**Kick-off memo: rewireable 30 A locking plug**

Electricians who wire portable generators, kitchen equipment and rack power strips need a four-blade cord plug that a tug can't unplug. They fit it on site, on whatever cord the job uses.

**Volume and cost:** 200,000 a year, at a factory cost of USD 3.50 or less.

**Mating face:** NEMA L14-30, 30 A at 125/250 V AC. NEMA WD 6 governs. We work to blades 1.78 mm thick on a 27 mm outer circle. Lines and neutral are 21 mm long and the ground is 25 mm, so that it makes first. The plug locks with a clockwise turn.

**Cord:** four-core rubber cord, 17 to 26 mm in diameter. Conductors are 12 to 8 AWG flexible copper, and the largest is 4.4 mm across when stripped.

**Loads**
- Cord pull of 133 N, which must not reach the terminals.
- A gloved hand's twist of 5 N m.
- Terminals tightened to 1.6 N m.

**Room and mass**
- Receptacles on the strips stand 80 mm apart, so nothing may reach more than 40 mm from the plug's axis, whatever the cord.
- Cabinet doors, slotted for the cord, leave 85 mm in front of the receptacle's face.
- Mass 180 g or less, without cord.

**Safety**
- Temperature rise of 30 K at most at 30 A.
- 2,000 V withstand between poles, and from the poles to any metal that can be touched.
- Plastics near live parts rated UL 94 V-0.
- With the plug closed, no 12.5 mm finger may reach a live part.

**Use:** dry places, so no seal is needed. One ordinary screwdriver must do all the wiring, with no small fasteners to lose. The fitter should be able to see that each wire is home.

Processes and suppliers are open.

**Design reasoning**

## What the loads ask

The cord pull enters at the rear and leaves at the blades, so it must run through the housing and past the terminals. The twist enters at the grip and also leaves at the blades. At 30 A, every joint in the current path must stay tight.

Positions are measured from the mating face rearward. The length is spent as follows:
- wiring module: 31.5 mm
- room to bend the wires: 16.3 mm
- rear wall: 2.2 mm
- cord clamp: 23 mm

That makes 73 mm of the 85 mm allowed.

## Choices that shape the plug

| Question | Taken | Rejected, and why |
|---|---|---|
| Housing | One-piece shell; a wiring module draws out of the front | Two half shells: the joint runs past live parts, and cord clamp and twist both work to open it |
| Shell material | Nylon | Cast aluminium: over twice the density, which uses up the 20 g of spare mass, and it needs grounding and a liner |
| Wire fixing | Straight wire squeezed beside a screw | Wire wrapped round the screw: 4.83 + 2 × 4.4 = 13.6 mm of head, and a stiff loop to form |
| Cord range | One clamp with a removable insert | One fixed saddle: opening from 11.5 to 26 mm lifts the jaw 14.5 mm. That leaves 25.4 - 5 - 14.5 = 5.9 mm of screw in its thread, against 9.9 mm with the insert, and only 1 mm of the 40 mm allowed |
| Cord grip | One jaw pair with staggered ribs | A second 23 mm pair behind it: the body grows to 96 mm |

The two screws that close the shell sit in the mating face, so the plug can't be opened while it is plugged in.

## Blades that lock and carry 30 A

The standard fixes the front of each blade. Behind the face, each blade steps outward to a flat terminal plate 14.6 mm wide. All four plates are alike, so one screw form and one wire clamp serve every pole.

The neutral has the smallest neck: 6.1 × 1.78 = 10.9 mm², or 2.8 A/mm². Beside its hole 8.5 mm² remains, or 3.5 A/mm² if all the current passed there. A line blade, 49 mm long and taken at its neck's 14.6 mm² throughout, has 6.2 × 10⁻⁸ × 0.049 / (14.6 × 10⁻⁶) = 0.2 mΩ and loses about 0.2 W at 30 A.

The blades press into the holder from behind until their shoulders seat on its 3 mm face. A pull is then taken in bearing, not by the press fit.

## A terminal for three wire sizes

The open pocket is 4.8 mm deep, and 4.45 mm with the screw's float taken up. The entry throat is 4.5 mm wide. The screw turns in a tapped clamp, which chamber walls keep from spinning. A heel on the clamp bears on the plate opposite the wire.

Different wires tilt the clamp by different amounts. The screw therefore has a ball-shaped seat and tilts with the clamp, so it is pulled and hardly bent. At 1.6 N m it pulls about 1.6 / (0.25 × 0.00483) = 1,300 N. With the heel 6.5 mm from the screw and the wire 4.65 mm, the wire gets 58%, about 750 N.

The same pull bends the clamp, most of all when a thin wire lies 5.7 mm from the screw: 1,300 × 6.5 × 5.7 / 12.2 = 3,950 N mm. The thread takes the pull round a 4.83 mm circle, on average 1.54 mm from its middle line, which saves 650 × 1.54 = 1,000 N mm. Beside the thread 11 - 4.83 = 6.17 mm of 1.5 mm strip is left, with a section modulus of 6.17 × 1.5² / 6 = 2.31 mm³. Without help from the collar it sees (3,950 - 1,000) / 2.31 = 1,280 MPa. Soft DC01 yields at 280 MPa at most, so the clamp is spring steel, hardened right through to yield at about 1,400 MPa. Thicker strip would take its room from the pocket or the chamber walls.

The cover is clear, so the fitter sees the wire. Its side windows are 7.2 mm wide and the screw heads 9.5 mm, so no terminal screw can fall out.

## Holding 17 to 26 mm cord

Closed, the jaws leave 18 mm, or 11.5 mm over the insert. They open by 12 mm. Cord up to 22 mm can lie on the insert; from 21 mm up, the clamp also grips without it. The loose jaw's front and middle ribs stand either side of the ribs at mid-length below, so the jacket is bent as well as squeezed.

The worst reach comes with 22 mm cord on the insert: the jaw rises 10.5 mm and its back stands 35 mm from the axis.

The clamp screws fall free if turned too far. A neck in the jaw, like the holder's, wouldn't keep them. The jaw is 5 mm thick under their heads, so a 2 mm neck leaves room for only 3 mm of thread between it and the shell. Any longer thread reaches the neck while the shell still drives it, and is screwed back out through it. A catch that holds with the jaw at any height has still to be worked out.

## Closing the shell and taking the twist

Eight flutes, 1.8 mm deep, give the glove its grip. A key on the holder enters a groove in the shell. The assembly screws enter the shell's bosses by 10.3 mm. A 3.3 mm neck in the holder lets their slim shanks slide. Their 3.84 mm threads must be screwed through it once, and can't slip back, so the screws stay captive.

Long sleeves separate these screws from the terminals. The nearest live metal, a corner of a line blade's plate, is about 3.6 mm from the thread with at least 1.2 mm of sleeve between.

## Materials and processes at 200,000 a year

| Piece | Material | Process, and what it asks |
|---|---|---|
| Shell | Toughened PA6 V0 | Injection moulding; draft along the pull, one slide for the fixed jaw's open side |
| Blade holder | Toughened PA6 V0 | Injection moulding, straight pull; cored from behind |
| Clamp jaw, cord insert | Toughened PA6 V0 | Injection moulding; hollowed to even walls |
| Terminal cover | Clear PC V0 | Injection moulding; windows open toward the holder, so no slide |
| Four blades | Half-hard brass C260 | Blanked, formed, coined and trimmed from 1.78 mm strip; rounded bends |
| Terminal screws | Brass C260 | Cold-headed, thread rolled; neutral nickel-plated, ground green |
| Wire clamps | Spring steel C67S | Progressive die, tapped, austempered to 50 HRC, then zinc-plated mechanically, since a plating bath can make hard steel brittle; a collar for thread length |

**Bought parts:** one 3.5 × 13 cover screw, two No. 7-19 × 36 assembly screws and two No. 10-16 × 25.4 clamp screws. The assembly and clamp screws form their threads in cored nylon holes. The cost aim rules out brass inserts.

## Order of assembly

1. Pass each terminal screw through its blade and start it in a wire clamp.
2. Press the four blade sets into the holder from behind.
3. Fit the cover, which traps the blades, and drive its screw.
4. Snap the insert into the shell, add the loose jaw and start the clamp screws.
5. Slide the module into the shell, key in groove.
6. Drive the assembly screws through their necks and start them in the bosses.
7. Gauge the blades and test the insulation.

## Check against the brief

| Target | Verdict |
|---|---|
| USD 3.50 | Not costed: quotes for every piece and for assembly must settle it before release. Served by common terminals, few slides and threads formed in nylon |
| Mating face | Thickness, circle and lengths as given; ground leads by 4 mm; the hooks lock with a clockwise turn, seen from the cord. Circle, widths and lengths to be gauged against WD 6 before tooling |
| Cord 17 to 26 mm | Met: closes to 11.5 mm, opens to 30 mm |
| Wire to 4.4 mm | To be tested: it fits with 0.05 mm to spare at the worst float, which moulding tolerances can use up. A tolerance sum must first settle the pocket's depth |
| Cord pull 133 N | To be tested, for grip and at the blades |
| Twist 5 N m | To be tested |
| Terminals at 1.6 N m | To be tested: without its collar the wire clamp sees 1,280 MPa at a friction factor of 0.25 but 1,600 MPa at 0.2, and yields at about 1,400 MPa. The sum must be redone with the collar |
| 40 mm from axis | Met: 35 mm |
| 85 mm in front of the receptacle | Met: 73 mm |
| 180 g | Met by estimate: 160 g |
| 30 K rise; 2,000 V | To be tested |
| V-0 | Not shown: V-0 holds only down to a rated thickness. The grades bought must carry it at their thinnest walls, about 1 mm in the cover |
| 12.5 mm finger | Met: the wire funnels are 8.4 mm wide and narrow to 4.5 mm |
| One screwdriver, nothing lost | Screwdriver met: all field screws take a slot or Phillips No. 2 driver. Loss missed: no screw need come out, but the clamp screws do so if turned too far. Before release they must be made captive |
| Wire visible | To be tested: the cover is clear, but once clamped a wire shows only past the ends of its clamp |

Weak spots, all still open:
- **Line blade shoulders.** They bear on only about 3.6 mm². If one blade took the whole pull, the nylon would see 133 / 3.6 = 37 MPa; shared by four it is about 9 MPa. If the nylon gives way in the pull test, the shoulders must be widened.
- **Key.** It stands about 1 mm into its groove, on rounded corners. The twist puts 5 / 0.025 = 200 N on it, less what friction at the rim carries. A key that slips must be made taller, with a deeper groove.
- **Wire clamp.** At full torque and a friction factor of 0.25 it is stressed to about nine tenths of its yield beside its thread, collar not counted, so it relies on its hardening. A clamp that bends lets its wire loosen and overheat, which can start a fire. The test at 1.6 N m must therefore cover thin wire as well as thick. If the sum with the collar still passes yield at low friction, the strip must be thickened, with its room taken from the chamber walls, as the pocket has none to spare.
- **Cover screw.** One screw takes the push on the blades as the plug goes in. Its hold in the nylon has to be worked out against that push.

The model doesn't yet have the one change already sure to be needed before release: a catch that keeps the clamp screws captive.

design.py (build123d, millimetres) builds the pieces and their assembly, and ends with product, the parts list, where each made piece names the folder of its shop programs. Its other words: bodies: what moves as one, the first standing still; joins: how the copies of a body hold; joints: a tree, each at 0 in the pose drawn; after: joints that move first; holds_by: the pair that keeps a setting, or hand, or load; stops: copies that meet at the end of a range; couples: gears, screws, belts and cables; order: each copy with the way it comes from, and how far; show: about six seconds of the product at work; stands: false if it is held, hung or bolted down; comes_out: pulls right out; yearly: how many are made in a year; spec: the ratings, loads, sizes and flows of such a product; tools: tool points with their payload.

FILE: design.py
"""The pieces are built with Z along the cord, from the mating face rearward, and Y toward the white jaw.
A pole has X outward from the axis, and its locking hook on the -Y side."""
from math import atan, cos, degrees, radians, sin, sqrt, tan

from build123d import *


DRAFT, BORE_DRAFT = 0.75, 0.6
WALL, THIN_WALL, ROOT_R = 2.5, 1.8, 0.8
PLAY, SLOT_PLAY, FREE_PLAY, CLOSE_PLAY = 0.2, 0.15, 0.3, 0.05
REACH = 80  # length of a through cut

# Blades: the mating face of NEMA L14-30P, with its thickness; circle, widths and lengths are to be gauged against NEMA WD 6 before tooling
BLADE_R, BLADE_T, BLADE_HOLE = 13.5, 1.78, 3.5
HOOK_Z, HOOK_BEVEL, TIP_R, TIP_BEVEL, CORNER_R = -10.2, (0.8, 0.5), 1, (0.45, 1.2), 0.5
# length, hook edge, neck edge, straight edge, hole across and along
LINE = (21, -5.2, -3.0, 5.2, (0, -16.5))
NEUTRAL = (21, -5.0, -2.8, 3.3, (-0.8, -16.5))
GROUND = (25, -6.9, -4.4, 2.6, (-0.8, -21))
TAB_X, TAB_END, TAB_BEND, GROUND_CORNER = 8.2, -21.5, 1.5, 1.5
POLES = {"W": (0, NEUTRAL), "X": (90, LINE), "G": (180, GROUND), "Y": (270, LINE)}
BARB, SHOULDER_W, BLEND_Z, JOG_Z, JOG_R = 0.1, 13.4, (3.5, 7), (8.7, 12.8), 3.5
PLATE_X, PLATE_W, PLATE_END, TONGUE_Y, TONGUE_H = 18, 14.6, 26.5, (-5.5, 1.5), 1.5
TERMINAL_Y, TERMINAL_Z, PLATE_HOLE, SEAT_DEPTH = 0.5, 20.5, 5.8, 0.3
SERRATIONS, SERRATION_PITCH, SERRATION_DEPTH, SERRATION_Y = 4, 2.5, 0.25, 4

# Wire clamp, for 12 to 8 AWG
CLAMP_T, CLAMP_L, COLLAR_H, WIRE_GAP, ROCK_PLAY = 1.5, 11, 1.5, 4.8, (0.45, 0.8)
HEEL, LIP = (4.8, 1, 55, 1.6), (5.2, 2, 90, 3.4)  # flat from the screw, bend radius, angle and straight length
CLAMP_X = PLATE_X - BLADE_T - WIRE_GAP - CLAMP_T

# Screws: thread, pitch, length, threaded length, head diameter, head height
ASSEMBLY_SCREW = (3.84, 1.34, 36, 14, 6.7, 3.6)
CLAMP_SCREW = (4.83, 1.59, 25.4, 16.4, 8, 4.6)
TERMINAL_SCREW = (4.83, 0.794, 9, 7.2, 9.5, 3)  # No. 10-32
BALL_R, BALL_D = 5.5, 7.8  # the rounded seat under a terminal screw's head
CROWN, HEAD_EDGE, SEAT_EDGE, UNDER_HEAD, POINT = 0.6, 0.4, 0.1, 0.15, 0.4
SLOT_W, SLOT_DEPTH = 1.1, 1.4
CROSS_W, CROSS_ROOT, CROSS_SPAN, CROSS_DEPTH, CROSS_CONE, CROSS_DRAFT = 0.9, 1.3, 5, 2.4, 26.5, 4  # Phillips No. 2
SLOT_TURNS = (12, -50, 55)
COVER_SCREW = (3.5, 13, 6.6, 2.9)  # thread, length, head diameter and height

# Blade holder
HOLDER_R, HOLDER_EDGE, FACE_T, RIM_Z = 26, 2, 3, 6.5
SCREW_R, SCREW_ANGLE, SINK_D, SINK_DEPTH = 20.3, 51, 7.3, 4
ASSEMBLY_OUT = 6.5
SPLIT_Z, SCREW_NECK, SCREW_HOLE, SLEEVE_D, CENTRE_BOSS, CENTRE_PILOT = 14, 3.3, 4.5, 7.6, 7.4, 2.8
SLOT_GRIP, BARRIER_T, BARRIER_END, KEY_W, GROOVE_W, GROOVE_R, GROOVE_CORNER = 0.04, 1.4, 16, 9, 7.5, 25.5, 1

# Terminal cover
COVER_R, COVER_END, CHAMBER_R, CORNER_WALL, WINDOW_W, LEAD_IN = 24.2, 29.5, 23, 3.4, 7.2, 0.4
WELL_FLOOR, CELL_FLOOR, COVER_HOLE = 3, 1.5, 3.9
ENTRY_Y, ENTRY_D, FUNNEL_D, FUNNEL_END, FUNNEL_WALL = 5.15, 4.5, 8.4, 31.5, 1.2

# Shell
SHELL_R, RIM_EDGE, BAND_R, BAND_Z, BAND_EDGE = 28.2, 0.4, 29.5, (42.3, 50), 0.4
FLUTES, FLUTE_FLOOR, FLUTE_R, RIBS, RIB_PITCH, RIB_H = 8, 26.4, 35, 28, 0.5, 0.06
PAD_D, PAD_R, PAD_DEPTH, PAD_ANGLES = 2.6, 26.45, 0.1, (0, 135, 180, 315)  # ejector pads on the rim
BORE_R, REAR_T, CORD_D, CORD_Y, CORD_CHAMFER = 24.7, 2.2, 30, 1.7, 1
GROOVE_ANGLES, PAD_GROOVE_R, SHELL_BOSS, BOSS_TIE = (45, 225, 270), 25.1, 7.8, (0, 2.8)
CLAMP_PILOT, ASSEMBLY_PILOT, PILOT_DEPTH, PILOT_LEAD = 3.85, 3.05, 17, 0.6

# Cord clamp
SPLIT_Y, JAW_R, JAW_DROP, FIXED_R, TAPER_Z, JAW_EDGE = 2.5, 30, 5.5, 28.8, 67, 2
CLAMP_SCREW_X, CLAMP_SCREW_Z, POCKET_D = 20.2, 58.5, 9.5
CLAMP_OUT = 12  # how far the clamp screws are backed out: the clamp takes cord of 15 to 22 on the insert, and 21 to 29 without it
END_Z, END_TAPER, POCKET_Y, JAW_HOLE, LUG_D, JAW_FRONT = 73, 5.5, 7.5, 5.2, 9, 1
SADDLE_R, SADDLE_FLARE, JAW_APEX, JAW_RIB_Z, CORING_PITCH, CORING_D, CORING_DEPTH = 15.5, 1, 5, 65, (49, 9.4), 2.4, 3
INSERT_R, INSERT_WEB, INSERT_LEG, INSERT_ARC, INSERT_TAPER = 9, 2, 4, 100, 0.3
LATCH_W, LATCH_T, LATCH_L, LATCH_BARB, LATCH_LAND, LATCH_NOSE = 7, 1.1, 8.9, 0.8, 0.3, 1.5

JAW_Z = BAND_Z[1] + PLAY
BOSS_Z = COVER_END + PLAY
MODULE_R = BORE_R - FREE_PLAY
CHAMBER_END = PLATE_END + CLOSE_PLAY
HUB_R, HUB_Z = CLAMP_X - COLLAR_H - SLOT_PLAY, BARRIER_END + PLAY
ENTRY_AT = (PLATE_X - BLADE_T - ENTRY_D / 2, ENTRY_Y)
BALL_Z = sqrt(BALL_R**2 - PLATE_HOLE**2 / 4) - SEAT_DEPTH  # the centre that a terminal screw rocks about, outside its plate


def slope(length, angle=DRAFT):
    return length * tan(radians(angle))


def level(y):
    """A plane square to the clamp screws: its x is X, its y is Z, and it faces down."""
    return Plane.XZ.offset(-y)


def screw_places(z=0):
    return [Rot(Z=SCREW_ANGLE + a) * Pos(SCREW_R, 0, z) for a in (0, 180)]


def clamp_screw_places():
    return [(side * CLAMP_SCREW_X, CLAMP_SCREW_Z) for side in (-1, 1)]


def jaw_profile(radius, start, wall):
    r, end, knee = radius - wall, END_Z - wall, TAPER_Z - wall / 3
    return [(r, start), (r - slope(knee - start), knee), (r - END_TAPER * (end - knee) / (END_Z - TAPER_Z), end)]


def jaw_form(radius, wall=0):
    """The round body of a clamp jaw with its tapered end, or the room inside it."""
    with BuildPart() as form:
        with BuildSketch(Plane.XZ) as half:
            Polygon((0, BAND_Z[1]), *jaw_profile(radius, BAND_Z[1], wall), (0, END_Z - wall), align=None)
            fillet(half.vertices().filter_by(lambda v: v.X > 1 and v.Y > JAW_Z), JAW_EDGE - wall / 2)
        revolve()
    return form.part


def flute():
    """The section of one finely ribbed flute."""
    step = RIB_PITCH / 2 / FLUTE_R
    ribs = [(k * step, FLUTE_R - RIB_H * (k % 2)) for k in range(-RIBS, RIBS + 1)]
    run_out = (RIBS + 6) * step
    points = [(FLUTE_FLOOR + FLUTE_R - r * cos(a), r * sin(a)) for a, r in [(-run_out, FLUTE_R), *ribs, (run_out, FLUTE_R)]]
    with BuildSketch() as section:
        Polygon(*points[::-1], (BAND_R, points[0][1]), (BAND_R, points[-1][1]), align=None)
    return section.sketch


def saddle(start):
    """The cord's way through a jaw, flared at the rear so that no edge cuts the jacket"""
    with BuildPart() as way:
        with BuildSketch(Plane.XZ):
            Polygon((0, start), (SADDLE_R, start), (SADDLE_R, END_Z - SADDLE_FLARE), (SADDLE_R + 2 * SADDLE_FLARE, END_Z + SADDLE_FLARE),
                    (0, END_Z + SADDLE_FLARE), align=None)
        revolve()
    return way.part


def fixed_jaw_hollow():
    """The cord's saddle and the two pockets of the fixed jaw, which leave a cross rib and the screw lugs"""
    side = jaw_profile(FIXED_R, BAND_Z[1] + JAW_FRONT, WALL + PLAY)
    with BuildPart() as hollow:
        with BuildSketch(level(SPLIT_Y)):
            Polygon(*side, *[(-x, z) for x, z in side[::-1]], align=None)
            with Locations((0, CLAMP_SCREW_Z)):
                Rectangle(REACH, WALL, mode=Mode.SUBTRACT)
            with Locations(clamp_screw_places()):
                Circle(LUG_D / 2, mode=Mode.SUBTRACT)
        extrude(amount=SPLIT_Y + FIXED_R - WALL, taper=BORE_DRAFT)
        add(jaw_form(FIXED_R, WALL), mode=Mode.INTERSECT)
        add(Pos(Y=SPLIT_Y) * saddle(CLAMP_SCREW_Z - WALL))
    return hollow.part


def cord_hole():
    with BuildPart() as hole:
        with BuildSketch(Plane.XY.offset(BAND_Z[1] - REAR_T)):
            with Locations((0, CORD_Y)):
                Circle(CORD_D / 2)
        extrude(amount=REAR_T + JAW_FRONT + WALL / 2, taper=DRAFT)
    return hole.part


def cord_chamfer():
    """The lead-in of the cord hole, where it stands above the fixed jaw"""
    with BuildPart() as cone:
        with Locations((0, CORD_Y, BAND_Z[1])):
            Cone(CORD_D / 2 - CORD_CHAMFER, CORD_D / 2 + 3 * CORD_CHAMFER, 4 * CORD_CHAMFER)
        split(bisect_by=level(SPLIT_Y), keep=Keep.BOTTOM)
        split(bisect_by=Plane.XY.offset(BAND_Z[1]), keep=Keep.BOTTOM)
    return cone.part


def latch_window():
    """The window in the rear wall that the insert's latch snaps into"""
    with BuildPart() as window:
        with BuildSketch(Plane.XY.offset(BAND_Z[1] - REAR_T)):
            with Locations((0, SPLIT_Y - SADDLE_R - LATCH_L + SLOT_PLAY)):
                RectangleRounded(LATCH_W + 2 * CORNER_R + PLAY, LATCH_LAND + LATCH_NOSE + 2 * PLAY, CORNER_R, align=(Align.CENTER, Align.MAX))
        extrude(amount=REAR_T + 2 * JAW_FRONT, taper=DRAFT)
    return window.part


def pilot(plane, diameter, depth):
    """The cored hole of a thread-forming screw, with its lead-in"""
    mouth = diameter / 2 + PILOT_LEAD
    with BuildPart() as hole:
        with BuildSketch(Plane.XZ):
            Polygon((0, 0), (mouth, 0), (diameter / 2, PILOT_LEAD), (diameter / 2 - slope(depth, BORE_DRAFT), depth), (0, depth), align=None)
        revolve()
    return plane * hole.part


def lug_pilots():
    return [pilot(level(SPLIT_Y).shift_origin((x, SPLIT_Y, z)), CLAMP_PILOT, FIXED_R) for x, z in clamp_screw_places()]


def groove(width, radius):
    """A groove along the bore, up to the rear wall"""
    with BuildPart() as cutter:
        for z in (RIM_Z, BAND_Z[1] - REAR_T):
            inset = slope(z - RIM_Z, BORE_DRAFT)
            with BuildSketch(Plane.XY.offset(z)):
                with Locations((radius - WALL, 0)):
                    RectangleRounded(2 * (WALL - inset), width - 2 * inset, GROOVE_CORNER - inset)
        loft(ruled=True)
    return cutter.part


def make_shell():
    front, back = BAND_Z
    floor = back - REAR_T
    with BuildPart() as shell:
        # fixed jaw
        add(jaw_form(FIXED_R))
        split(bisect_by=level(SPLIT_Y), keep=Keep.TOP)
        add(fixed_jaw_hollow(), mode=Mode.SUBTRACT)
        # tube, band and rear wall
        with BuildSketch(Plane.XZ) as wall:
            Polygon((BORE_R, RIM_Z), (SHELL_R, RIM_Z), (SHELL_R + slope(front - RIM_Z), front), (BAND_R, front),
                    (BAND_R - slope(back - front), back), (0, back), (0, floor),
                    (BORE_R - slope(floor - RIM_Z, BORE_DRAFT), floor), align=None)
            chamfer(wall.vertices().group_by(Axis.Y)[0].sort_by(Axis.X)[-1], RIM_EDGE)
            fillet(wall.vertices().group_by(Axis.Y)[-1].sort_by(Axis.X)[-1], BAND_EDGE)
        revolve()
        add([cord_hole(), cord_chamfer(), latch_window()], mode=Mode.SUBTRACT)
        # flutes
        run = Vector(slope(front - RIM_Z), 0, front - RIM_Z)
        cutter = extrude(Pos(Z=RIM_Z) * flute(), run.length, run, mode=Mode.PRIVATE)
        with PolarLocations(0, FLUTES, start_angle=180 / FLUTES):
            add(cutter, mode=Mode.SUBTRACT)
        with Locations([Rot(Z=angle) * Pos(PAD_R, 0, RIM_Z) for angle in PAD_ANGLES]):
            Cylinder(PAD_D / 2, 2 * PAD_DEPTH, mode=Mode.SUBTRACT)
        # grooves that keep the wall even under the lands, shallow under the pads; the wide one is the keyway
        for angles, radius in ((GROOVE_ANGLES, GROOVE_R), (PAD_ANGLES, PAD_GROOVE_R)):
            with Locations([Rot(Z=angle) for angle in angles]):
                add(groove(GROOVE_W, radius), mode=Mode.SUBTRACT)
        add(groove(KEY_W + 2 * PLAY, GROOVE_R), rotation=(0, 0, 90), mode=Mode.SUBTRACT)
        # bosses of the assembly screws, each tied to the wall
        with BuildSketch(Plane.XY.offset(floor)):
            with Locations(screw_places()):
                Circle(SHELL_BOSS / 2)
                with Locations((0, BOSS_TIE[0])):
                    Rectangle(FLUTE_FLOOR - SCREW_R, BOSS_TIE[1] - BOSS_TIE[0], align=Align.MIN)
        extrude(amount=BOSS_Z - floor, taper=BORE_DRAFT)
        add([pilot(place, ASSEMBLY_PILOT, PILOT_DEPTH) for place in screw_places(BOSS_Z)] + lug_pilots(), mode=Mode.SUBTRACT)
    return shell.part


def jaw_pockets():
    with BuildPart() as pockets:
        with BuildSketch(level(POCKET_Y)):
            with Locations(clamp_screw_places()):
                Circle(POCKET_D / 2)
        extrude(amount=-JAW_R, taper=-DRAFT)
    return pockets.part


def jaw_hollow():
    """Two pockets, which leave three cross ribs; the front one ends at the screw bosses, and short round pins core the corners"""
    front, back = JAW_Z + WALL, END_Z - WALL - PLAY
    with BuildPart() as hollow:
        with BuildSketch(level(SPLIT_Y)) as pockets:
            with Locations((0, front)):
                Rectangle(2 * CLAMP_SCREW_X, JAW_RIB_Z - WALL / 2 - front, align=(Align.CENTER, Align.MIN))
            with Locations(clamp_screw_places()):
                Circle(POCKET_D / 2 + THIN_WALL, mode=Mode.SUBTRACT)
            fillet(pockets.vertices(), ROOT_R)
            with Locations((0, back)):
                Rectangle(REACH, back - JAW_RIB_Z - WALL / 2, align=(Align.CENTER, Align.MAX))
        extrude(amount=-JAW_R, taper=DRAFT)
        add(Pos(Y=-JAW_DROP) * jaw_form(JAW_R, WALL), mode=Mode.INTERSECT)
        with BuildSketch(level(SPLIT_Y)):
            with Locations((0, CLAMP_SCREW_Z)), GridLocations(*CORING_PITCH, 2, 2):
                Circle(CORING_D / 2)
        extrude(amount=-CORING_DEPTH, taper=DRAFT)
    return hollow.part


def make_jaw():
    with BuildPart() as jaw:
        with BuildSketch(level(SPLIT_Y)):
            with Locations((0, (JAW_Z + END_Z) / 2)):
                Rectangle(REACH, END_Z - JAW_Z)
        extrude(amount=-JAW_R, taper=DRAFT)
        add(Pos(Y=-JAW_DROP) * jaw_form(JAW_R), mode=Mode.INTERSECT)
        add(jaw_hollow(), mode=Mode.SUBTRACT)
        add(jaw_pockets(), mode=Mode.SUBTRACT)
        add(Pos(Y=JAW_APEX - SADDLE_R) * saddle(BAND_Z[0]), mode=Mode.SUBTRACT)
        with BuildSketch(level(POCKET_Y)):
            with Locations(clamp_screw_places()):
                Circle(JAW_HOLE / 2)
        extrude(amount=POCKET_Y - SPLIT_Y, mode=Mode.SUBTRACT)
    return jaw.part


def latch_outline():
    """The insert's latch from the side: bridge, spring arm and barb"""
    top, root = INSERT_WEB - SADDLE_R, -SADDLE_R
    catch = root - LATCH_L
    tip = catch - LATCH_LAND - LATCH_NOSE
    face = BAND_Z[1] + JAW_FRONT + slope(-catch, BORE_DRAFT) + PLAY - CLAMP_SCREW_Z
    back = face + slope(LATCH_L) + LATCH_T
    return [(top, -WALL), (top, face + slope(top - catch)), (catch, face), (catch, face - LATCH_BARB), (catch - LATCH_LAND, face - LATCH_BARB), (tip, face),
            (tip, back - slope(root - tip)), (root - ROOT_R, back), (root, back + ROOT_R), (root, -WALL)]


def make_insert():
    """A saddle for thin cord: two ribs inside, two legs astride the fixed jaw's rib, and a latch in the rear wall"""
    web, leg = SADDLE_R - INSERT_WEB, SADDLE_R + INSERT_LEG
    near = WALL / 2 + slope(SADDLE_R, BORE_DRAFT) + SLOT_PLAY
    far = near + WALL
    with BuildPart() as insert:
        with BuildSketch(Plane.YZ.rotated((0, 0, 180 - INSERT_ARC / 2))):
            Polygon((web, 0), (SADDLE_R, 0), (SADDLE_R, near), (leg, near + slope(INSERT_LEG, BORE_DRAFT)), (leg, far - INSERT_TAPER), (SADDLE_R, far),
                    (INSERT_R, far - 2 * INSERT_TAPER), (INSERT_R, near + 2 * INSERT_TAPER), (web, near), align=None)
            mirror(about=Plane.XZ)
        revolve(revolution_arc=INSERT_ARC)
        with BuildSketch(Plane.YZ):
            Polygon(*latch_outline(), align=None)
        extrude(amount=LATCH_W / 2, both=True)
    return insert.part


def arc_section(low, high, play=0):
    """A blade's curved section, between two lines across it."""
    with BuildSketch() as section:
        Circle(BLADE_R + play)
        Circle(BLADE_R - BLADE_T - play, mode=Mode.SUBTRACT)
        with Locations((0, low - play)):
            Rectangle(REACH, high - low + 2 * play, align=Align.MIN, mode=Mode.INTERSECT)
    return section.sketch


def ground_section(high, play=0, tab_x=TAB_X):
    """The ground blade's section, with the tab bent inward."""
    with BuildSketch() as section:
        for inset, bend, mode in ((-play, TAB_BEND + BLADE_T + play, Mode.ADD), (BLADE_T + play, TAB_BEND - play, Mode.SUBTRACT)):
            with BuildSketch(mode=mode) as side:
                Circle(BLADE_R - inset)
                with Locations((0, GROUND[1] + inset)):
                    Rectangle(REACH, REACH, align=Align.MIN, mode=Mode.INTERSECT)
                fillet(side.vertices().group_by(Axis.Y)[0].sort_by(Axis.X)[-1], bend)
        with Locations((tab_x - play, high + play)):
            Rectangle(REACH, REACH, align=(Align.MIN, Align.MAX), mode=Mode.INTERSECT)
    return section.sketch


def blade_outline(sizes):
    """A blade seen from outside, as (across, along, corner radius). Its root is barbed, and its tongue enters the cover."""
    length, hook, neck, straight, _ = sizes
    wide, plate, end, r = SHOULDER_W / 2, PLATE_W / 2, PLATE_END + TONGUE_H, CORNER_R
    points = [(straight, -length, TIP_R), (straight, FACE_T / 4, 0), (straight + BARB, FACE_T / 2, 0), (straight + BARB, FACE_T, 0),
              (wide, FACE_T, r), (wide, BLEND_Z[1], r), (plate, JOG_Z[1], r), (plate, PLATE_END, r), (TONGUE_Y[1], PLATE_END, 0), (TONGUE_Y[1], end, r),
              (TONGUE_Y[0], end, r), (TONGUE_Y[0], PLATE_END, 0), (-plate, PLATE_END, r), (-plate, JOG_Z[1], r)]
    if sizes == GROUND:
        past = hook - 1
        return points + [(neck, BLEND_Z[1], r), (neck, FACE_T, r), (past, FACE_T, 0), (past, 0, 0), (neck, 0, r), (neck, HOOK_Z, r),
                         (past, HOOK_Z, 0), (past, TAB_END, 0), (neck, TAB_END, r), (neck + GROUND_CORNER, -length, TIP_R)]
    return points + [(-wide, BLEND_Z[1], r), (-wide, FACE_T, r), (hook - BARB, FACE_T, 0), (hook - BARB, FACE_T / 2, 0), (hook, FACE_T / 4, 0),
                     (hook, 0, r), (neck, 0, r), (neck, HOOK_Z, r), (hook + HOOK_BEVEL[0], HOOK_Z, r), (hook, HOOK_Z - HOOK_BEVEL[1], r), (hook, -length, TIP_R)]


def jog_section(end):
    """The side view of the flat rear end, which steps outward to the terminal plate."""
    with BuildSketch() as section:
        with BuildLine() as middle:
            x0, x1 = BLADE_R - BLADE_T / 2, PLATE_X - BLADE_T / 2
            FilletPolyline((x0, BLEND_Z[1]), (x0, JOG_Z[0]), (x1, JOG_Z[1]), (x1, end), radius=JOG_R)
        trace(line_width=BLADE_T)
    return section.sketch

def coinings(sizes):
    """What the die sinks into a blade: the lead-in on both faces of the tip, the screw's round seat, and serrations under the wire."""
    depth, run = TIP_BEVEL
    with BuildPart() as marks:
        with BuildSketch(Plane.XZ):
            with Locations((BLADE_R, -sizes[0]), (BLADE_R - BLADE_T, -sizes[0])):
                Polygon((-depth, 0), (0, -run), (depth, 0), (0, run), align=None)
        revolve()
        with Locations((0, sizes[2] if sizes == GROUND else -PLATE_W / 2, 0)):
            Box(REACH, PLATE_W, REACH, align=(Align.MIN, Align.MIN, Align.CENTER), mode=Mode.INTERSECT)
        with BuildSketch(Plane.XY.offset(TERMINAL_Z)):
            with Locations((PLATE_X + BALL_Z, TERMINAL_Y)):
                Circle(BALL_R)
            with Locations((PLATE_X - SEAT_DEPTH, TERMINAL_Y)):
                Rectangle(BLADE_T, BALL_R, align=Align.MIN, mode=Mode.INTERSECT)
        revolve(axis=Axis((0, TERMINAL_Y, TERMINAL_Z), (1, 0, 0)))
        with BuildSketch(Plane.XZ.offset(-SERRATION_Y)):
            with Locations((PLATE_X - BLADE_T, TERMINAL_Z)), GridLocations(0, SERRATION_PITCH, 1, SERRATIONS):
                Polygon((-SERRATION_DEPTH, 0), (0, -2 * SERRATION_DEPTH), (SERRATION_DEPTH, 0), (0, 2 * SERRATION_DEPTH), align=None)
        extrude(amount=SERRATION_Y - PLATE_W / 2 - PLAY)
    return marks.part

def formed_strip(sizes, spare=0):
    """The strip of a blade, curved in front, flat behind and coined, before it is trimmed."""
    half, tip = PLATE_W / 2 + 0.5 + spare, -sizes[0] - spare
    front = ground_section(half, tab_x=TAB_X - spare) if sizes == GROUND else arc_section(-half, half)
    with BuildPart() as strip:
        extrude(Pos(Z=tip) * front, FACE_T - tip, (0, 0, 1))
        extrude(Pos(Z=FACE_T) * arc_section(-half, half), BLEND_Z[0] - FACE_T, (0, 0, 1))
        with BuildSketch(Plane.XY.offset(BLEND_Z[0])):
            add(arc_section(-half, half))
        with BuildSketch(Plane.XY.offset(BLEND_Z[1])):
            with Locations((BLADE_R - BLADE_T / 2, 0)):
                Rectangle(BLADE_T, 2 * half)
        loft(ruled=True)
        with BuildSketch(Plane.XZ):
            add(jog_section(PLATE_END + TONGUE_H + spare))
        extrude(amount=half, both=True)
        add(coinings(sizes), mode=Mode.SUBTRACT)
    return strip.part


def make_blade(sizes):
    outline = blade_outline(sizes)
    with BuildPart() as blade:
        add(formed_strip(sizes))
        with BuildSketch(Plane.YZ) as view:
            Polygon(*[p[:2] for p in outline], align=None)
            for y, z, r in outline:
                if r:
                    fillet(view.vertices().sort_by_distance((y, z, 0))[0], r)
            with Locations(sizes[4]):
                Circle(BLADE_HOLE / 2, mode=Mode.SUBTRACT)
            with Locations((TERMINAL_Y, TERMINAL_Z)):
                Circle(PLATE_HOLE / 2, mode=Mode.SUBTRACT)
        extrude(amount=REACH, mode=Mode.INTERSECT)
    return blade.part


def make_line_blade():
    return make_blade(LINE)


def make_neutral_blade():
    return make_blade(NEUTRAL)


def make_ground_blade():
    return make_blade(GROUND)


def flange(flat, radius, angle, leg):
    """How far a flange of the wire clamp reaches from the screw, and how high it stands on the inner face."""
    a = radians(angle)
    return flat + (radius + CLAMP_T) * sin(a) + leg * cos(a), radius * (1 - cos(a)) + leg * sin(a)


def make_wire_clamp():
    """A tapped lever, its back on z = 0. The wire lies between screw and lip, and the lip always laps the plate's edge.
    Clamp and screw rock together on the screw's round seat until the heel bears on the plate"""
    with BuildPart() as clamp:
        with BuildSketch(Plane.YZ):
            with BuildLine():
                back = Line((-HEEL[0], CLAMP_T / 2), (LIP[0], CLAMP_T / 2))
                for end, way, (_, radius, angle, leg) in ((0, -1, HEEL), (1, 1, LIP)):
                    bend = JernArc(back @ end, (way, 0), radius + CLAMP_T / 2, way * angle)
                    PolarLine(bend @ 1, leg, direction=bend % 1)
            trace(line_width=CLAMP_T)
        extrude(amount=CLAMP_L / 2, both=True)
        Cylinder((TERMINAL_SCREW[0] + CLAMP_T) / 2, COLLAR_H, align=(Align.CENTER, Align.CENTER, Align.MAX))
        Hole(TERMINAL_SCREW[0] / 2)
    return clamp.part


def holder_sinks():
    with BuildPart() as sinks:
        with BuildSketch():
            with Locations(screw_places()):
                Circle(SINK_D / 2)
        extrude(amount=SINK_DEPTH, taper=DRAFT)
        # a neck under each head, which the screw threads through once and which then keeps it captive
        with Locations(screw_places()):
            Cylinder(SCREW_NECK / 2, RIM_Z, align=(Align.CENTER, Align.CENTER, Align.MIN))
    return sinks.part


def make_holder():
    inner = MODULE_R - THIN_WALL
    with BuildPart() as holder:
        with BuildSketch(Plane.XZ) as cup:
            Polygon((0, 0), (HOLDER_R - slope(RIM_Z), 0), (HOLDER_R, RIM_Z), (MODULE_R, RIM_Z), (MODULE_R - slope(SPLIT_Z - RIM_Z), SPLIT_Z),
                    (inner, SPLIT_Z), (inner - slope(SPLIT_Z - FACE_T), FACE_T), (0, FACE_T), align=None)
            fillet(cup.vertices().sort_by_distance((inner, FACE_T, 0))[0], ROOT_R)
            fillet(cup.vertices().sort_by_distance((HOLDER_R, 0, 0))[0], HOLDER_EDGE)
        revolve()
        # barriers between the poles, which run on into the cover's grooves, and the boss of the cover screw
        floor = Plane.XY.offset(FACE_T)
        for angle, length in ((45, 2 * SCREW_R), (-45, 2 * inner + 1)):
            with BuildSketch(floor):
                Rectangle(length, BARRIER_T, rotation=angle)
            extrude(amount=BARRIER_END - FACE_T, taper=BORE_DRAFT)
        with BuildSketch(floor):
            Circle(CENTRE_BOSS / 2)
        extrude(amount=HUB_Z - FACE_T, taper=BORE_DRAFT)
        # sleeves that part the assembly screws from the terminals, right up to the shell's bosses
        with BuildSketch(floor):
            with Locations(screw_places()):
                Circle(SLEEVE_D / 2)
        extrude(amount=BOSS_Z - FACE_T, taper=BORE_DRAFT)
        with BuildSketch(floor):
            with Locations(screw_places()):
                Circle(SINK_D / 2 + THIN_WALL - PLAY)
        extrude(amount=RIM_Z - FACE_T, taper=DRAFT)
        with BuildSketch(Plane.XY.offset(RIM_Z)):
            with Locations((0, GROOVE_R - PLAY)):
                RectangleRounded(KEY_W, WALL, GROOVE_CORNER, align=(Align.CENTER, Align.MAX))
        extrude(amount=SPLIT_Z - RIM_Z, taper=DRAFT)
        # holes and slots
        add(holder_sinks(), mode=Mode.SUBTRACT)
        with BuildSketch(Plane.XY.offset(BOSS_Z)):
            with Locations(screw_places()):
                Circle(SCREW_HOLE / 2)
        extrude(amount=RIM_Z - BOSS_Z, taper=BORE_DRAFT, mode=Mode.SUBTRACT)
        with BuildSketch(Plane.XY.offset(HUB_Z)):
            Circle(CENTRE_PILOT / 2)
        extrude(amount=FACE_T - HUB_Z, taper=BORE_DRAFT, mode=Mode.SUBTRACT)
        with BuildSketch():
            for angle, sizes in POLES.values():
                slot = ground_section(sizes[3], -SLOT_GRIP) if sizes == GROUND else arc_section(sizes[1], sizes[3], -SLOT_GRIP)
                add(slot, rotation=angle)
        extrude(amount=FACE_T, mode=Mode.SUBTRACT)
    return holder.part


def chamber_sides():
    """How far a wire chamber reaches to the heel's side and the lip's, with room for the clamp to rock."""
    draft = slope(CHAMBER_END - SPLIT_Z, BORE_DRAFT)
    return flange(*HEEL)[0] + ROCK_PLAY[0] + draft - TERMINAL_Y, flange(*LIP)[0] + ROCK_PLAY[1] + draft + TERMINAL_Y


def corner_cell(start, end):
    """The hollow between two chambers, open at start"""
    x, y = (side + THIN_WALL - PLAY for side in chamber_sides())
    with BuildPart() as cell:
        with BuildSketch(Plane.XY.offset(start)):
            Circle(COVER_R - THIN_WALL)
            with Locations((x, y)):
                Rectangle(REACH, REACH, align=Align.MIN, mode=Mode.INTERSECT)
        extrude(amount=end - start, taper=BORE_DRAFT)
    return cell.part


def cover_entries():
    """What opens to the rear: four wire funnels, each narrower than its open pocket, the cover screw's well and two cells"""
    with BuildPart() as entry:
        with BuildSketch(Plane.XZ):
            Polygon((0, CHAMBER_END), (ENTRY_D / 2, CHAMBER_END), (FUNNEL_D / 2, FUNNEL_END), (0, FUNNEL_END), align=None)
        revolve()
    with BuildPart() as entries:
        with BuildSketch(Plane.XY.offset(COVER_END)):
            RectangleRounded(2 * (HUB_R - THIN_WALL), 2 * (HUB_R - THIN_WALL), 1)
        extrude(amount=HUB_Z + WELL_FLOOR - COVER_END, taper=DRAFT)
        with PolarLocations(0, 4), Locations(ENTRY_AT):
            add(entry.part)
        with PolarLocations(0, 2, start_angle=90):
            add(corner_cell(COVER_END, HUB_Z + CELL_FLOOR))
    return entries.part


def wire_chamber():
    """One pole's room: the hub stops the open clamp, the skirt the screw's head, and the roof bears on the blade's end"""
    depth, diagonal, (heel, lip) = CHAMBER_END - SPLIT_Z, CORNER_WALL / sqrt(2), chamber_sides()
    head_d, head_h = TERMINAL_SCREW[4:]
    skirt = PLATE_X + head_h - CROWN * (WINDOW_W / head_d) ** 2 + ROCK_PLAY[0]
    with BuildPart() as chamber:
        with BuildSketch(Plane.XY.offset(SPLIT_Z)):
            Polygon((HUB_R, diagonal - HUB_R), (heel + diagonal, -heel), (skirt, -heel), (skirt, sqrt(CHAMBER_R**2 - skirt**2)),
                    (sqrt(CHAMBER_R**2 - lip**2), lip), (lip + diagonal, lip), (HUB_R, HUB_R - diagonal), align=None)
        extrude(amount=depth, taper=BORE_DRAFT)
        # lead-in for the clamp's collar
        with BuildSketch(Plane.XZ):
            with Locations((HUB_R, SPLIT_Z)):
                Polygon((-LEAD_IN, 0), (LEAD_IN, 0), (LEAD_IN, 4 * LEAD_IN), align=None)
        extrude(amount=HUB_R - diagonal - LEAD_IN, both=True)
        # a tapered pocket centres the blade's tongue
        with BuildSketch(Plane.XY.offset(CHAMBER_END)):
            with Locations((PLATE_X - BLADE_T / 2, sum(TONGUE_Y) / 2)):
                Rectangle(BLADE_T + 2 * LEAD_IN, TONGUE_Y[1] - TONGUE_Y[0] + 2 * LEAD_IN)
        extrude(amount=TONGUE_H + PLAY, taper=degrees(atan((LEAD_IN - CLOSE_PLAY) / TONGUE_H)))
        # window for the screwdriver
        with BuildSketch(Plane.YZ.offset(skirt - 1)):
            with Locations((TERMINAL_Y, TERMINAL_Z)):
                Circle(WINDOW_W / 2)
                Polygon((-WINDOW_W / 2 - PLAY, SPLIT_Z - TERMINAL_Z), (WINDOW_W / 2 + PLAY, SPLIT_Z - TERMINAL_Z), (WINDOW_W / 2, 0), (-WINDOW_W / 2, 0), align=None)
        extrude(amount=2 * WALL)
    return chamber.part


def make_cover():
    """Four wire chambers round a hub; the rear plate closes them, and grooves between them take the holder's barriers"""
    front, thinning = Plane.XY.offset(SPLIT_Z), 2 * slope(SPLIT_Z - FACE_T, BORE_DRAFT)
    with BuildPart() as notch:
        with BuildSketch(front):
            with Locations((SCREW_R + WALL, 0)):
                SlotCenterToCenter(2 * WALL, SLEEVE_D - thinning + 2 * SLOT_PLAY)
        extrude(amount=COVER_END - SPLIT_Z, taper=BORE_DRAFT)
    with BuildPart() as cover:
        with BuildSketch(Plane.XY.offset(COVER_END)):
            Circle(COVER_R)
        extrude(amount=SPLIT_Z - COVER_END, taper=BORE_DRAFT)
        with BuildSketch(Plane.XY.offset(COVER_END)):
            with PolarLocations(0, 4), Locations(ENTRY_AT):
                Circle(FUNNEL_D / 2 + FUNNEL_WALL)
        extrude(amount=FUNNEL_END - COVER_END, taper=DRAFT)
        with PolarLocations(0, 4):
            add(wire_chamber(), mode=Mode.SUBTRACT)
        with PolarLocations(0, 2):
            add(corner_cell(SPLIT_Z, CHAMBER_END), mode=Mode.SUBTRACT)
        with PolarLocations(0, 2, start_angle=SCREW_ANGLE):
            add(notch.part, mode=Mode.SUBTRACT)
        with BuildSketch(front):
            RectangleRounded(2 * (HUB_R - THIN_WALL), 2 * (HUB_R - THIN_WALL), 1)
            for angle in (45, -45):
                Rectangle(REACH, BARRIER_T - thinning + SLOT_PLAY, rotation=angle)
        extrude(amount=HUB_Z - SPLIT_Z, taper=BORE_DRAFT, mode=Mode.SUBTRACT)
        add(cover_entries(), mode=Mode.SUBTRACT)
        Hole(COVER_HOLE / 2)
    return cover.part


def blank_d(sizes):
    """The shank's diameter before the thread is rolled on it."""
    return sizes[0] - 0.65 * sizes[1]


def ball_point(r):
    """A point of the round seat under a terminal screw's head."""
    return r, BALL_Z - sqrt(BALL_R**2 - r**2)


def cross_recess():
    arm, half = CROSS_SPAN / 2, CROSS_W / 2
    quarter = [(CROSS_ROOT, -half), (arm, -half), (arm, half), (CROSS_ROOT, half)]
    return [(x * c - y * s, x * s + y * c) for c, s in ((1, 0), (0, 1), (-1, 0), (0, -1)) for x, y in quarter]


def screw_body(sizes, rocks=False):
    """A slotted fillister screw on work at z = 0; one that rocks has a round seat, which lifts its head off the work."""
    d, _, length, threaded, head_d, head_h = sizes
    shank, rim, run_out = blank_d(sizes) / 2, head_h - CROWN, threaded - length
    neck, seat = (ball_point(shank), ball_point(BALL_D / 2)) if rocks else ((shank, 0), (shank, 0))
    with BuildPart() as screw:
        with BuildSketch(Plane.XZ) as half:
            with BuildLine():
                Polyline((0, head_h), (0, -length), (d / 2 - POINT, -length), (d / 2, POINT - length), (d / 2, run_out), (shank, run_out), neck)
                if rocks:
                    RadiusArc(neck, seat, -BALL_R)
                Polyline(seat, (head_d / 2, seat[1]), (head_d / 2, rim))
                TangentArc((0, head_h), (head_d / 2, rim), tangent=(1, 0))
            make_face()
            for corner, radius in (((head_d / 2, rim), HEAD_EDGE), ((head_d / 2, seat[1]), SEAT_EDGE), (neck, 2 * UNDER_HEAD if rocks else UNDER_HEAD)):
                fillet(half.vertices().sort_by_distance((*corner, 0))[0], radius)
        revolve()
        with Locations((0, 0, head_h)):
            Box(REACH, SLOT_W, 2 * SLOT_DEPTH, mode=Mode.SUBTRACT)
    return screw.part


def forming_screw(sizes):
    """A thread-forming screw for plastics, with a slim shank and a slot and Phillips drive."""
    head_h = sizes[5]
    with BuildPart() as recess:
        with BuildSketch(Plane.XY.offset(head_h)):
            Polygon(*cross_recess(), align=None)
        extrude(amount=-CROSS_DEPTH, taper=CROSS_DRAFT)
        with BuildSketch(Plane.XY.offset(head_h)):
            Circle(CROSS_SPAN / 2 - PLAY)
        extrude(amount=-CROSS_DEPTH, taper=CROSS_CONE, mode=Mode.INTERSECT)
    with BuildPart() as screw:
        add(screw_body(sizes))
        add(recess.part, mode=Mode.SUBTRACT)
    return screw.part


def make_assembly_screw():
    return forming_screw(ASSEMBLY_SCREW)


def make_clamp_screw():
    return forming_screw(CLAMP_SCREW)


def make_terminal_screw():
    with BuildPart() as screw:
        add(screw_body(TERMINAL_SCREW, rocks=True))
        with BuildSketch(Plane.XY.offset(TERMINAL_SCREW[5])):
            Polygon(*cross_recess(), align=None)
        extrude(amount=-CROSS_DEPTH, mode=Mode.SUBTRACT)
    return screw.part


def make_cover_screw():
    d, length, head_d, head_h = COVER_SCREW
    with BuildPart() as screw:
        with BuildSketch(Plane.XZ):
            Polygon((0, -length), (0.1 * d, -length), (d / 2, 0.8 * d - length), (d / 2, 0), (head_d / 2, 0), (head_d / 2, 0.6 * head_h),
                    (head_d / 3, head_h), (0, head_h), align=None)
        revolve()
    return screw.part


PLUG = Plane((0, 0, BAND_R), x_dir=(-1, 0, 0), z_dir=(0, 1, 0)).location
POLE = {name: PLUG * Rot(Z=angle) for name, (angle, _) in POLES.items()}
TERMINAL = {name: place * Pos(PLATE_X, TERMINAL_Y, TERMINAL_Z) * Rot(Y=90) for name, place in POLE.items()}
ASSEMBLY = [PLUG * place * Rot(X=180) * Rot(Z=SLOT_TURNS[0]) for place in screw_places(SINK_DEPTH - ASSEMBLY_OUT)]
CLAMPING = [PLUG * Pos(x, POCKET_Y + CLAMP_OUT, z) * Rot(X=-90) * Rot(Z=turn) for (x, z), turn in zip(clamp_screw_places(), SLOT_TURNS[1:])]

if __name__ == "__main__":
    line_blade, wire_clamp, terminal_screw = make_line_blade(), make_wire_clamp(), make_terminal_screw()
    assembly_screw, clamp_screw = make_assembly_screw(), make_clamp_screw()
    assembly = Compound(children=[
        PLUG * make_shell(),  # Shell-1
        PLUG * make_jaw(),  # Clamp jaw-1
        PLUG * Pos(0, SPLIT_Y, CLAMP_SCREW_Z) * make_insert(),  # Cord insert-1
        PLUG * make_holder(),  # Blade holder-1
        PLUG * make_cover(),  # Terminal cover-1
        PLUG * Pos(Z=HUB_Z + WELL_FLOOR) * make_cover_screw(),  # Cover screw-1
        *[POLE[name] * line_blade for name in "XY"],  # Line blade
        POLE["W"] * make_neutral_blade(),  # Neutral blade-1
        POLE["G"] * make_ground_blade(),  # Ground blade-1
        *[TERMINAL[name] * terminal_screw for name in "XY"],  # Line screw
        TERMINAL["W"] * terminal_screw,  # Neutral screw-1
        TERMINAL["G"] * terminal_screw,  # Ground screw-1
        *[TERMINAL[name] * Pos(Z=CLAMP_X - PLATE_X) * wire_clamp for name in "XYWG"],  # Wire clamp
        *[place * assembly_screw for place in ASSEMBLY],  # Assembly screw
        *[place * clamp_screw for place in CLAMPING],  # Clamp screw
    ])

AXIS_Y, AXIS_Z = [0, 1, 0], [0, 0, 1]
TERMINAL_SCREWS = {"X": "Line screw-1", "Y": "Line screw-2", "W": "Neutral screw-1", "G": "Ground screw-1"}
BLADES = {"X": "Line blade-1", "Y": "Line blade-2", "W": "Neutral blade-1", "G": "Ground blade-1"}
CLAMPS = {name: f"Wire clamp-{k}" for k, name in enumerate("XYWG", 1)}
OUTWARD = {name: [round(v) for v in Plane(place).z_dir] for name, place in TERMINAL.items()}
WIRE_TRAVEL = WIRE_GAP - flange(*HEEL)[1]
TERMINAL_TURN = 360 * WIRE_TRAVEL / TERMINAL_SCREW[1]
CLAMP_TURN = 360 * CLAMP_OUT / CLAMP_SCREW[1]
ASSEMBLY_TURN = 360 * ASSEMBLY_OUT / ASSEMBLY_SCREW[1]
MODULE_OUT = 36
RELEASE_TURN = -360 * MODULE_OUT / ASSEMBLY_SCREW[1]
CLAMP_RELEASE = -360 * CLAMP_SCREW[2] / CLAMP_SCREW[1]


def thread(d, pitch, male, start, end):
    return {"male": male, "d": d, "pitch": pitch, "from": [0, 0, start], "to": [0, 0, end]}


def rolled(sizes, forming=False):
    d, pitch, length, threaded = sizes[:4]
    return [thread(d, -pitch if forming else pitch, True, -length, threaded - length)]


def both(joint, value):
    return {f"{joint} {k}": value for k in (1, 2)}


product = {
    "name": "Locking plug, NEMA L14-30P",
    "yearly": 200000,
    # the nylon is a toughened grade, the blades' brass is half hard, and the wire clamps are spring steel C67S
    "pieces": {
        "Shell": {"folder": "shell", "material": "PA6 V0", "finish": "#232326 plastic"},
        "Clamp jaw": {"folder": "clamp_jaw", "material": "PA6 V0", "finish": "#ecece0 plastic"},
        "Cord insert": {"folder": "cord_insert", "material": "PA6 V0", "finish": "#232326 plastic"},
        "Blade holder": {"folder": "blade_holder", "material": "PA6 V0", "finish": "#ecece0 plastic"},
        "Terminal cover": {"folder": "terminal_cover", "material": "PC V0", "finish": "clear"},
        "Cover screw": {"bought": "TAPPING 3.5x13"},
        "Line blade": {"folder": "line_blade", "material": "brass C260", "finish": "brass"},
        "Neutral blade": {"folder": "neutral_blade", "material": "brass C260", "finish": "brass"},
        "Ground blade": {"folder": "ground_blade", "material": "brass C260", "finish": "brass"},
        "Line screw": {"folder": "line_screw", "material": "brass C260", "finish": "brass", "threads": rolled(TERMINAL_SCREW)},
        "Neutral screw": {"folder": "neutral_screw", "material": "brass C260", "finish": "nickel", "threads": rolled(TERMINAL_SCREW)},
        "Ground screw": {"folder": "ground_screw", "material": "brass C260", "finish": "green paint", "threads": rolled(TERMINAL_SCREW)},
        "Wire clamp": {"folder": "wire_clamp", "material": "hardened steel", "finish": "zinc steel",
                       "threads": [thread(*TERMINAL_SCREW[:2], False, -COLLAR_H, CLAMP_T)]},
        "Assembly screw": {"bought": "thread-forming screw for plastics No. 7-19 x 36, captive shank, fillister head, slot and Phillips",
                           "material": "hardened steel", "finish": "zinc steel", "grams": 3, "threads": rolled(ASSEMBLY_SCREW, forming=True)},
        "Clamp screw": {"bought": "thread-forming screw for plastics No. 10-16 x 25.4, fillister head, slot and Phillips",
                        "material": "hardened steel", "finish": "zinc steel", "grams": 3.8, "threads": rolled(CLAMP_SCREW, forming=True)},
    },
    "bodies": {
        "shell": ["Shell-1", "Cord insert-1"],
        "module": ["Blade holder-1", "Terminal cover-1", "Cover screw-1", *BLADES.values()],
        "jaw": ["Clamp jaw-1"],
        **{f"clamp screw {k}": [f"Clamp screw-{k}"] for k in (1, 2)},
        **{f"assembly screw {k}": [f"Assembly screw-{k}"] for k in (1, 2)},
        **{f"terminal screw {name}": [copy] for name, copy in TERMINAL_SCREWS.items()},
        **{f"wire clamp {name}": [copy] for name, copy in CLAMPS.items()},
    },
    # for thick cord the insert is lifted out, with its barb pressed back from inside the open shell
    "joins": [["Cord insert-1", "Shell-1", "snap"], *[[copy, "Blade holder-1", "press"] for copy in BLADES.values()]],

    "joints": [
        # the jaw is lifted by hand while its screws are backed out; run down, they hold it on the cord
        {"name": "jaw", "type": "slide", "on": "shell", "moves": "jaw", "at": [0, CLAMP_SCREW_Z, BAND_R], "axis": AXIS_Z, "range": [0, CLAMP_OUT],
         "holds_by": "hand"},
        # clamp screws leave their threads after 8 mm, and are then drawn out without turning
        *[{"name": f"clamp screw {k}", "type": "screw", "on": "shell", "moves": f"clamp screw {k}", "at": place.position, "axis": [0, 0, -1],
           "pitch": CLAMP_SCREW[1], "range": [CLAMP_RELEASE, CLAMP_TURN], "comes_out": True} for k, place in enumerate(CLAMPING, 1)],
        {"name": "module", "type": "slide", "on": "shell", "moves": "module", "at": [0, RIM_Z, BAND_R], "axis": [0, -1, 0], "range": [0, MODULE_OUT],
         "comes_out": True, "after": both("assembly screw", RELEASE_TURN)},
        # assembly screws leave the shell after 4 mm, and then travel with the module, captive in its necks
        *[{"name": f"assembly screw {k}", "type": "screw", "on": "shell", "moves": f"assembly screw {k}", "at": place.position, "axis": AXIS_Y,
           "pitch": ASSEMBLY_SCREW[1], "range": [RELEASE_TURN, ASSEMBLY_TURN], "comes_out": True} for k, place in enumerate(ASSEMBLY, 1)],
        *[{"name": f"terminal {name}", "type": "hinge", "on": "module", "moves": f"terminal screw {name}", "at": place.position,
           "axis": [-v for v in OUTWARD[name]], "range": [0, TERMINAL_TURN]} for name, place in TERMINAL.items()],
        *[{"name": f"wire clamp {name}", "type": "slide", "on": "module", "moves": f"wire clamp {name}", "at": place.position,
           "axis": OUTWARD[name], "range": [0, WIRE_TRAVEL]} for name, place in TERMINAL.items()],
    ],
    "couples": [{"follows": f"wire clamp {name}", "drive": f"terminal {name}", "ratio": TERMINAL_SCREW[1] / 360,
                 "between": [CLAMPS[name], TERMINAL_SCREWS[name]]} for name in POLES],
    "stops": [
        {"joint": "jaw", "at": 0, "between": ["Clamp jaw-1", "Shell-1"]},
        {"joint": "jaw", "at": CLAMP_OUT, "between": ["Clamp jaw-1", "Clamp screw-1"]},
        {"joint": "module", "at": 0, "between": ["Blade holder-1", "Shell-1"]},
        *[{"joint": f"clamp screw {k}", "at": CLAMP_TURN, "between": [f"Clamp screw-{k}", "Clamp jaw-1"]} for k in (1, 2)],
        *[{"joint": f"assembly screw {k}", "at": ASSEMBLY_TURN, "between": [f"Assembly screw-{k}", "Blade holder-1"]} for k in (1, 2)],
        *[{"joint": f"wire clamp {name}", "at": 0, "between": [CLAMPS[name], "Terminal cover-1"]} for name in POLES],
        *[{"joint": f"wire clamp {name}", "at": WIRE_TRAVEL, "between": [CLAMPS[name], BLADES[name]]} for name in POLES],
    ],

    "order": [
        {"put": ["Shell-1"]},
        {"put": ["Cord insert-1"], "from": AXIS_Z, "travel": 50},
        {"put": ["Clamp jaw-1"], "from": AXIS_Z, "travel": 30},
        {"put": ["Clamp screw-1", "Clamp screw-2"], "from": AXIS_Z, "travel": 35},
        *[{"group": f"pole {name}", "steps": [
            {"put": [BLADES[name]]},
            {"put": [CLAMPS[name]], "from": [-v for v in OUTWARD[name]], "travel": 15},
            {"put": [TERMINAL_SCREWS[name]], "from": OUTWARD[name], "travel": 15}]} for name in POLES],
        {"group": "wiring module", "steps": [
            {"put": ["Blade holder-1"]},
            *[{"put": [f"@pole {name}"], "from": AXIS_Y, "travel": 55} for name in POLES],
            {"put": ["Terminal cover-1"], "from": AXIS_Y, "travel": 25},
            {"put": ["Cover screw-1"], "from": AXIS_Y, "travel": 35}]},
        {"put": ["@wiring module"], "from": [0, -1, 0], "travel": MODULE_OUT},
        {"put": ["Assembly screw-1", "Assembly screw-2"], "from": [0, -1, 0], "travel": 60},
    ],
    "show": [
        {"move": {"jaw": CLAMP_OUT, "module": MODULE_OUT, **both("assembly screw", RELEASE_TURN)}, "seconds": 1.4},
        {"move": {f"terminal {name}": TERMINAL_TURN for name in POLES}, "seconds": 1.4},
        {"move": {"module": 0, **both("assembly screw", 0)}, "seconds": 1.2},
        {"move": both("assembly screw", ASSEMBLY_TURN), "seconds": 1},
        {"move": {"jaw": 0, **both("clamp screw", CLAMP_TURN)}, "seconds": 1.4},
    ],
    "stands": False,  # it hangs in its receptacle
    "spec": {
        "size": [2 * BAND_R, END_Z + GROUND[0], None], "grams": 160, "volts": 250, "ip": 20,
        "watts": 1,  # its own loss; it passes 7,500 W
        "mates": [["Blade holder-1", "NEMA L14-30P"]],
        # before the pull it is freed by turning the whole plug back in the receptacle
        "swap": {"pull": AXIS_Y, "grip": "Shell-1", "tools": False},
        "amps": {copy: 30 for copy in BLADES.values()},
        # live only while it sits in the receptacle, which then covers the blades
        "live": {copy: 250 for name in "XY" for copy in (BLADES[name], TERMINAL_SCREWS[name], CLAMPS[name])},
        "loads": [{"on": "Ground blade-1", "newtons": 133, "way": [0, -1, 0]}, {"on": "Clamp jaw-1", "newtons": 133, "way": AXIS_Y},
                  {"joint": "terminal X", "newton_metres": 1.6}, {"joint": "assembly screw 1", "newton_metres": 1.4}],
    },
}
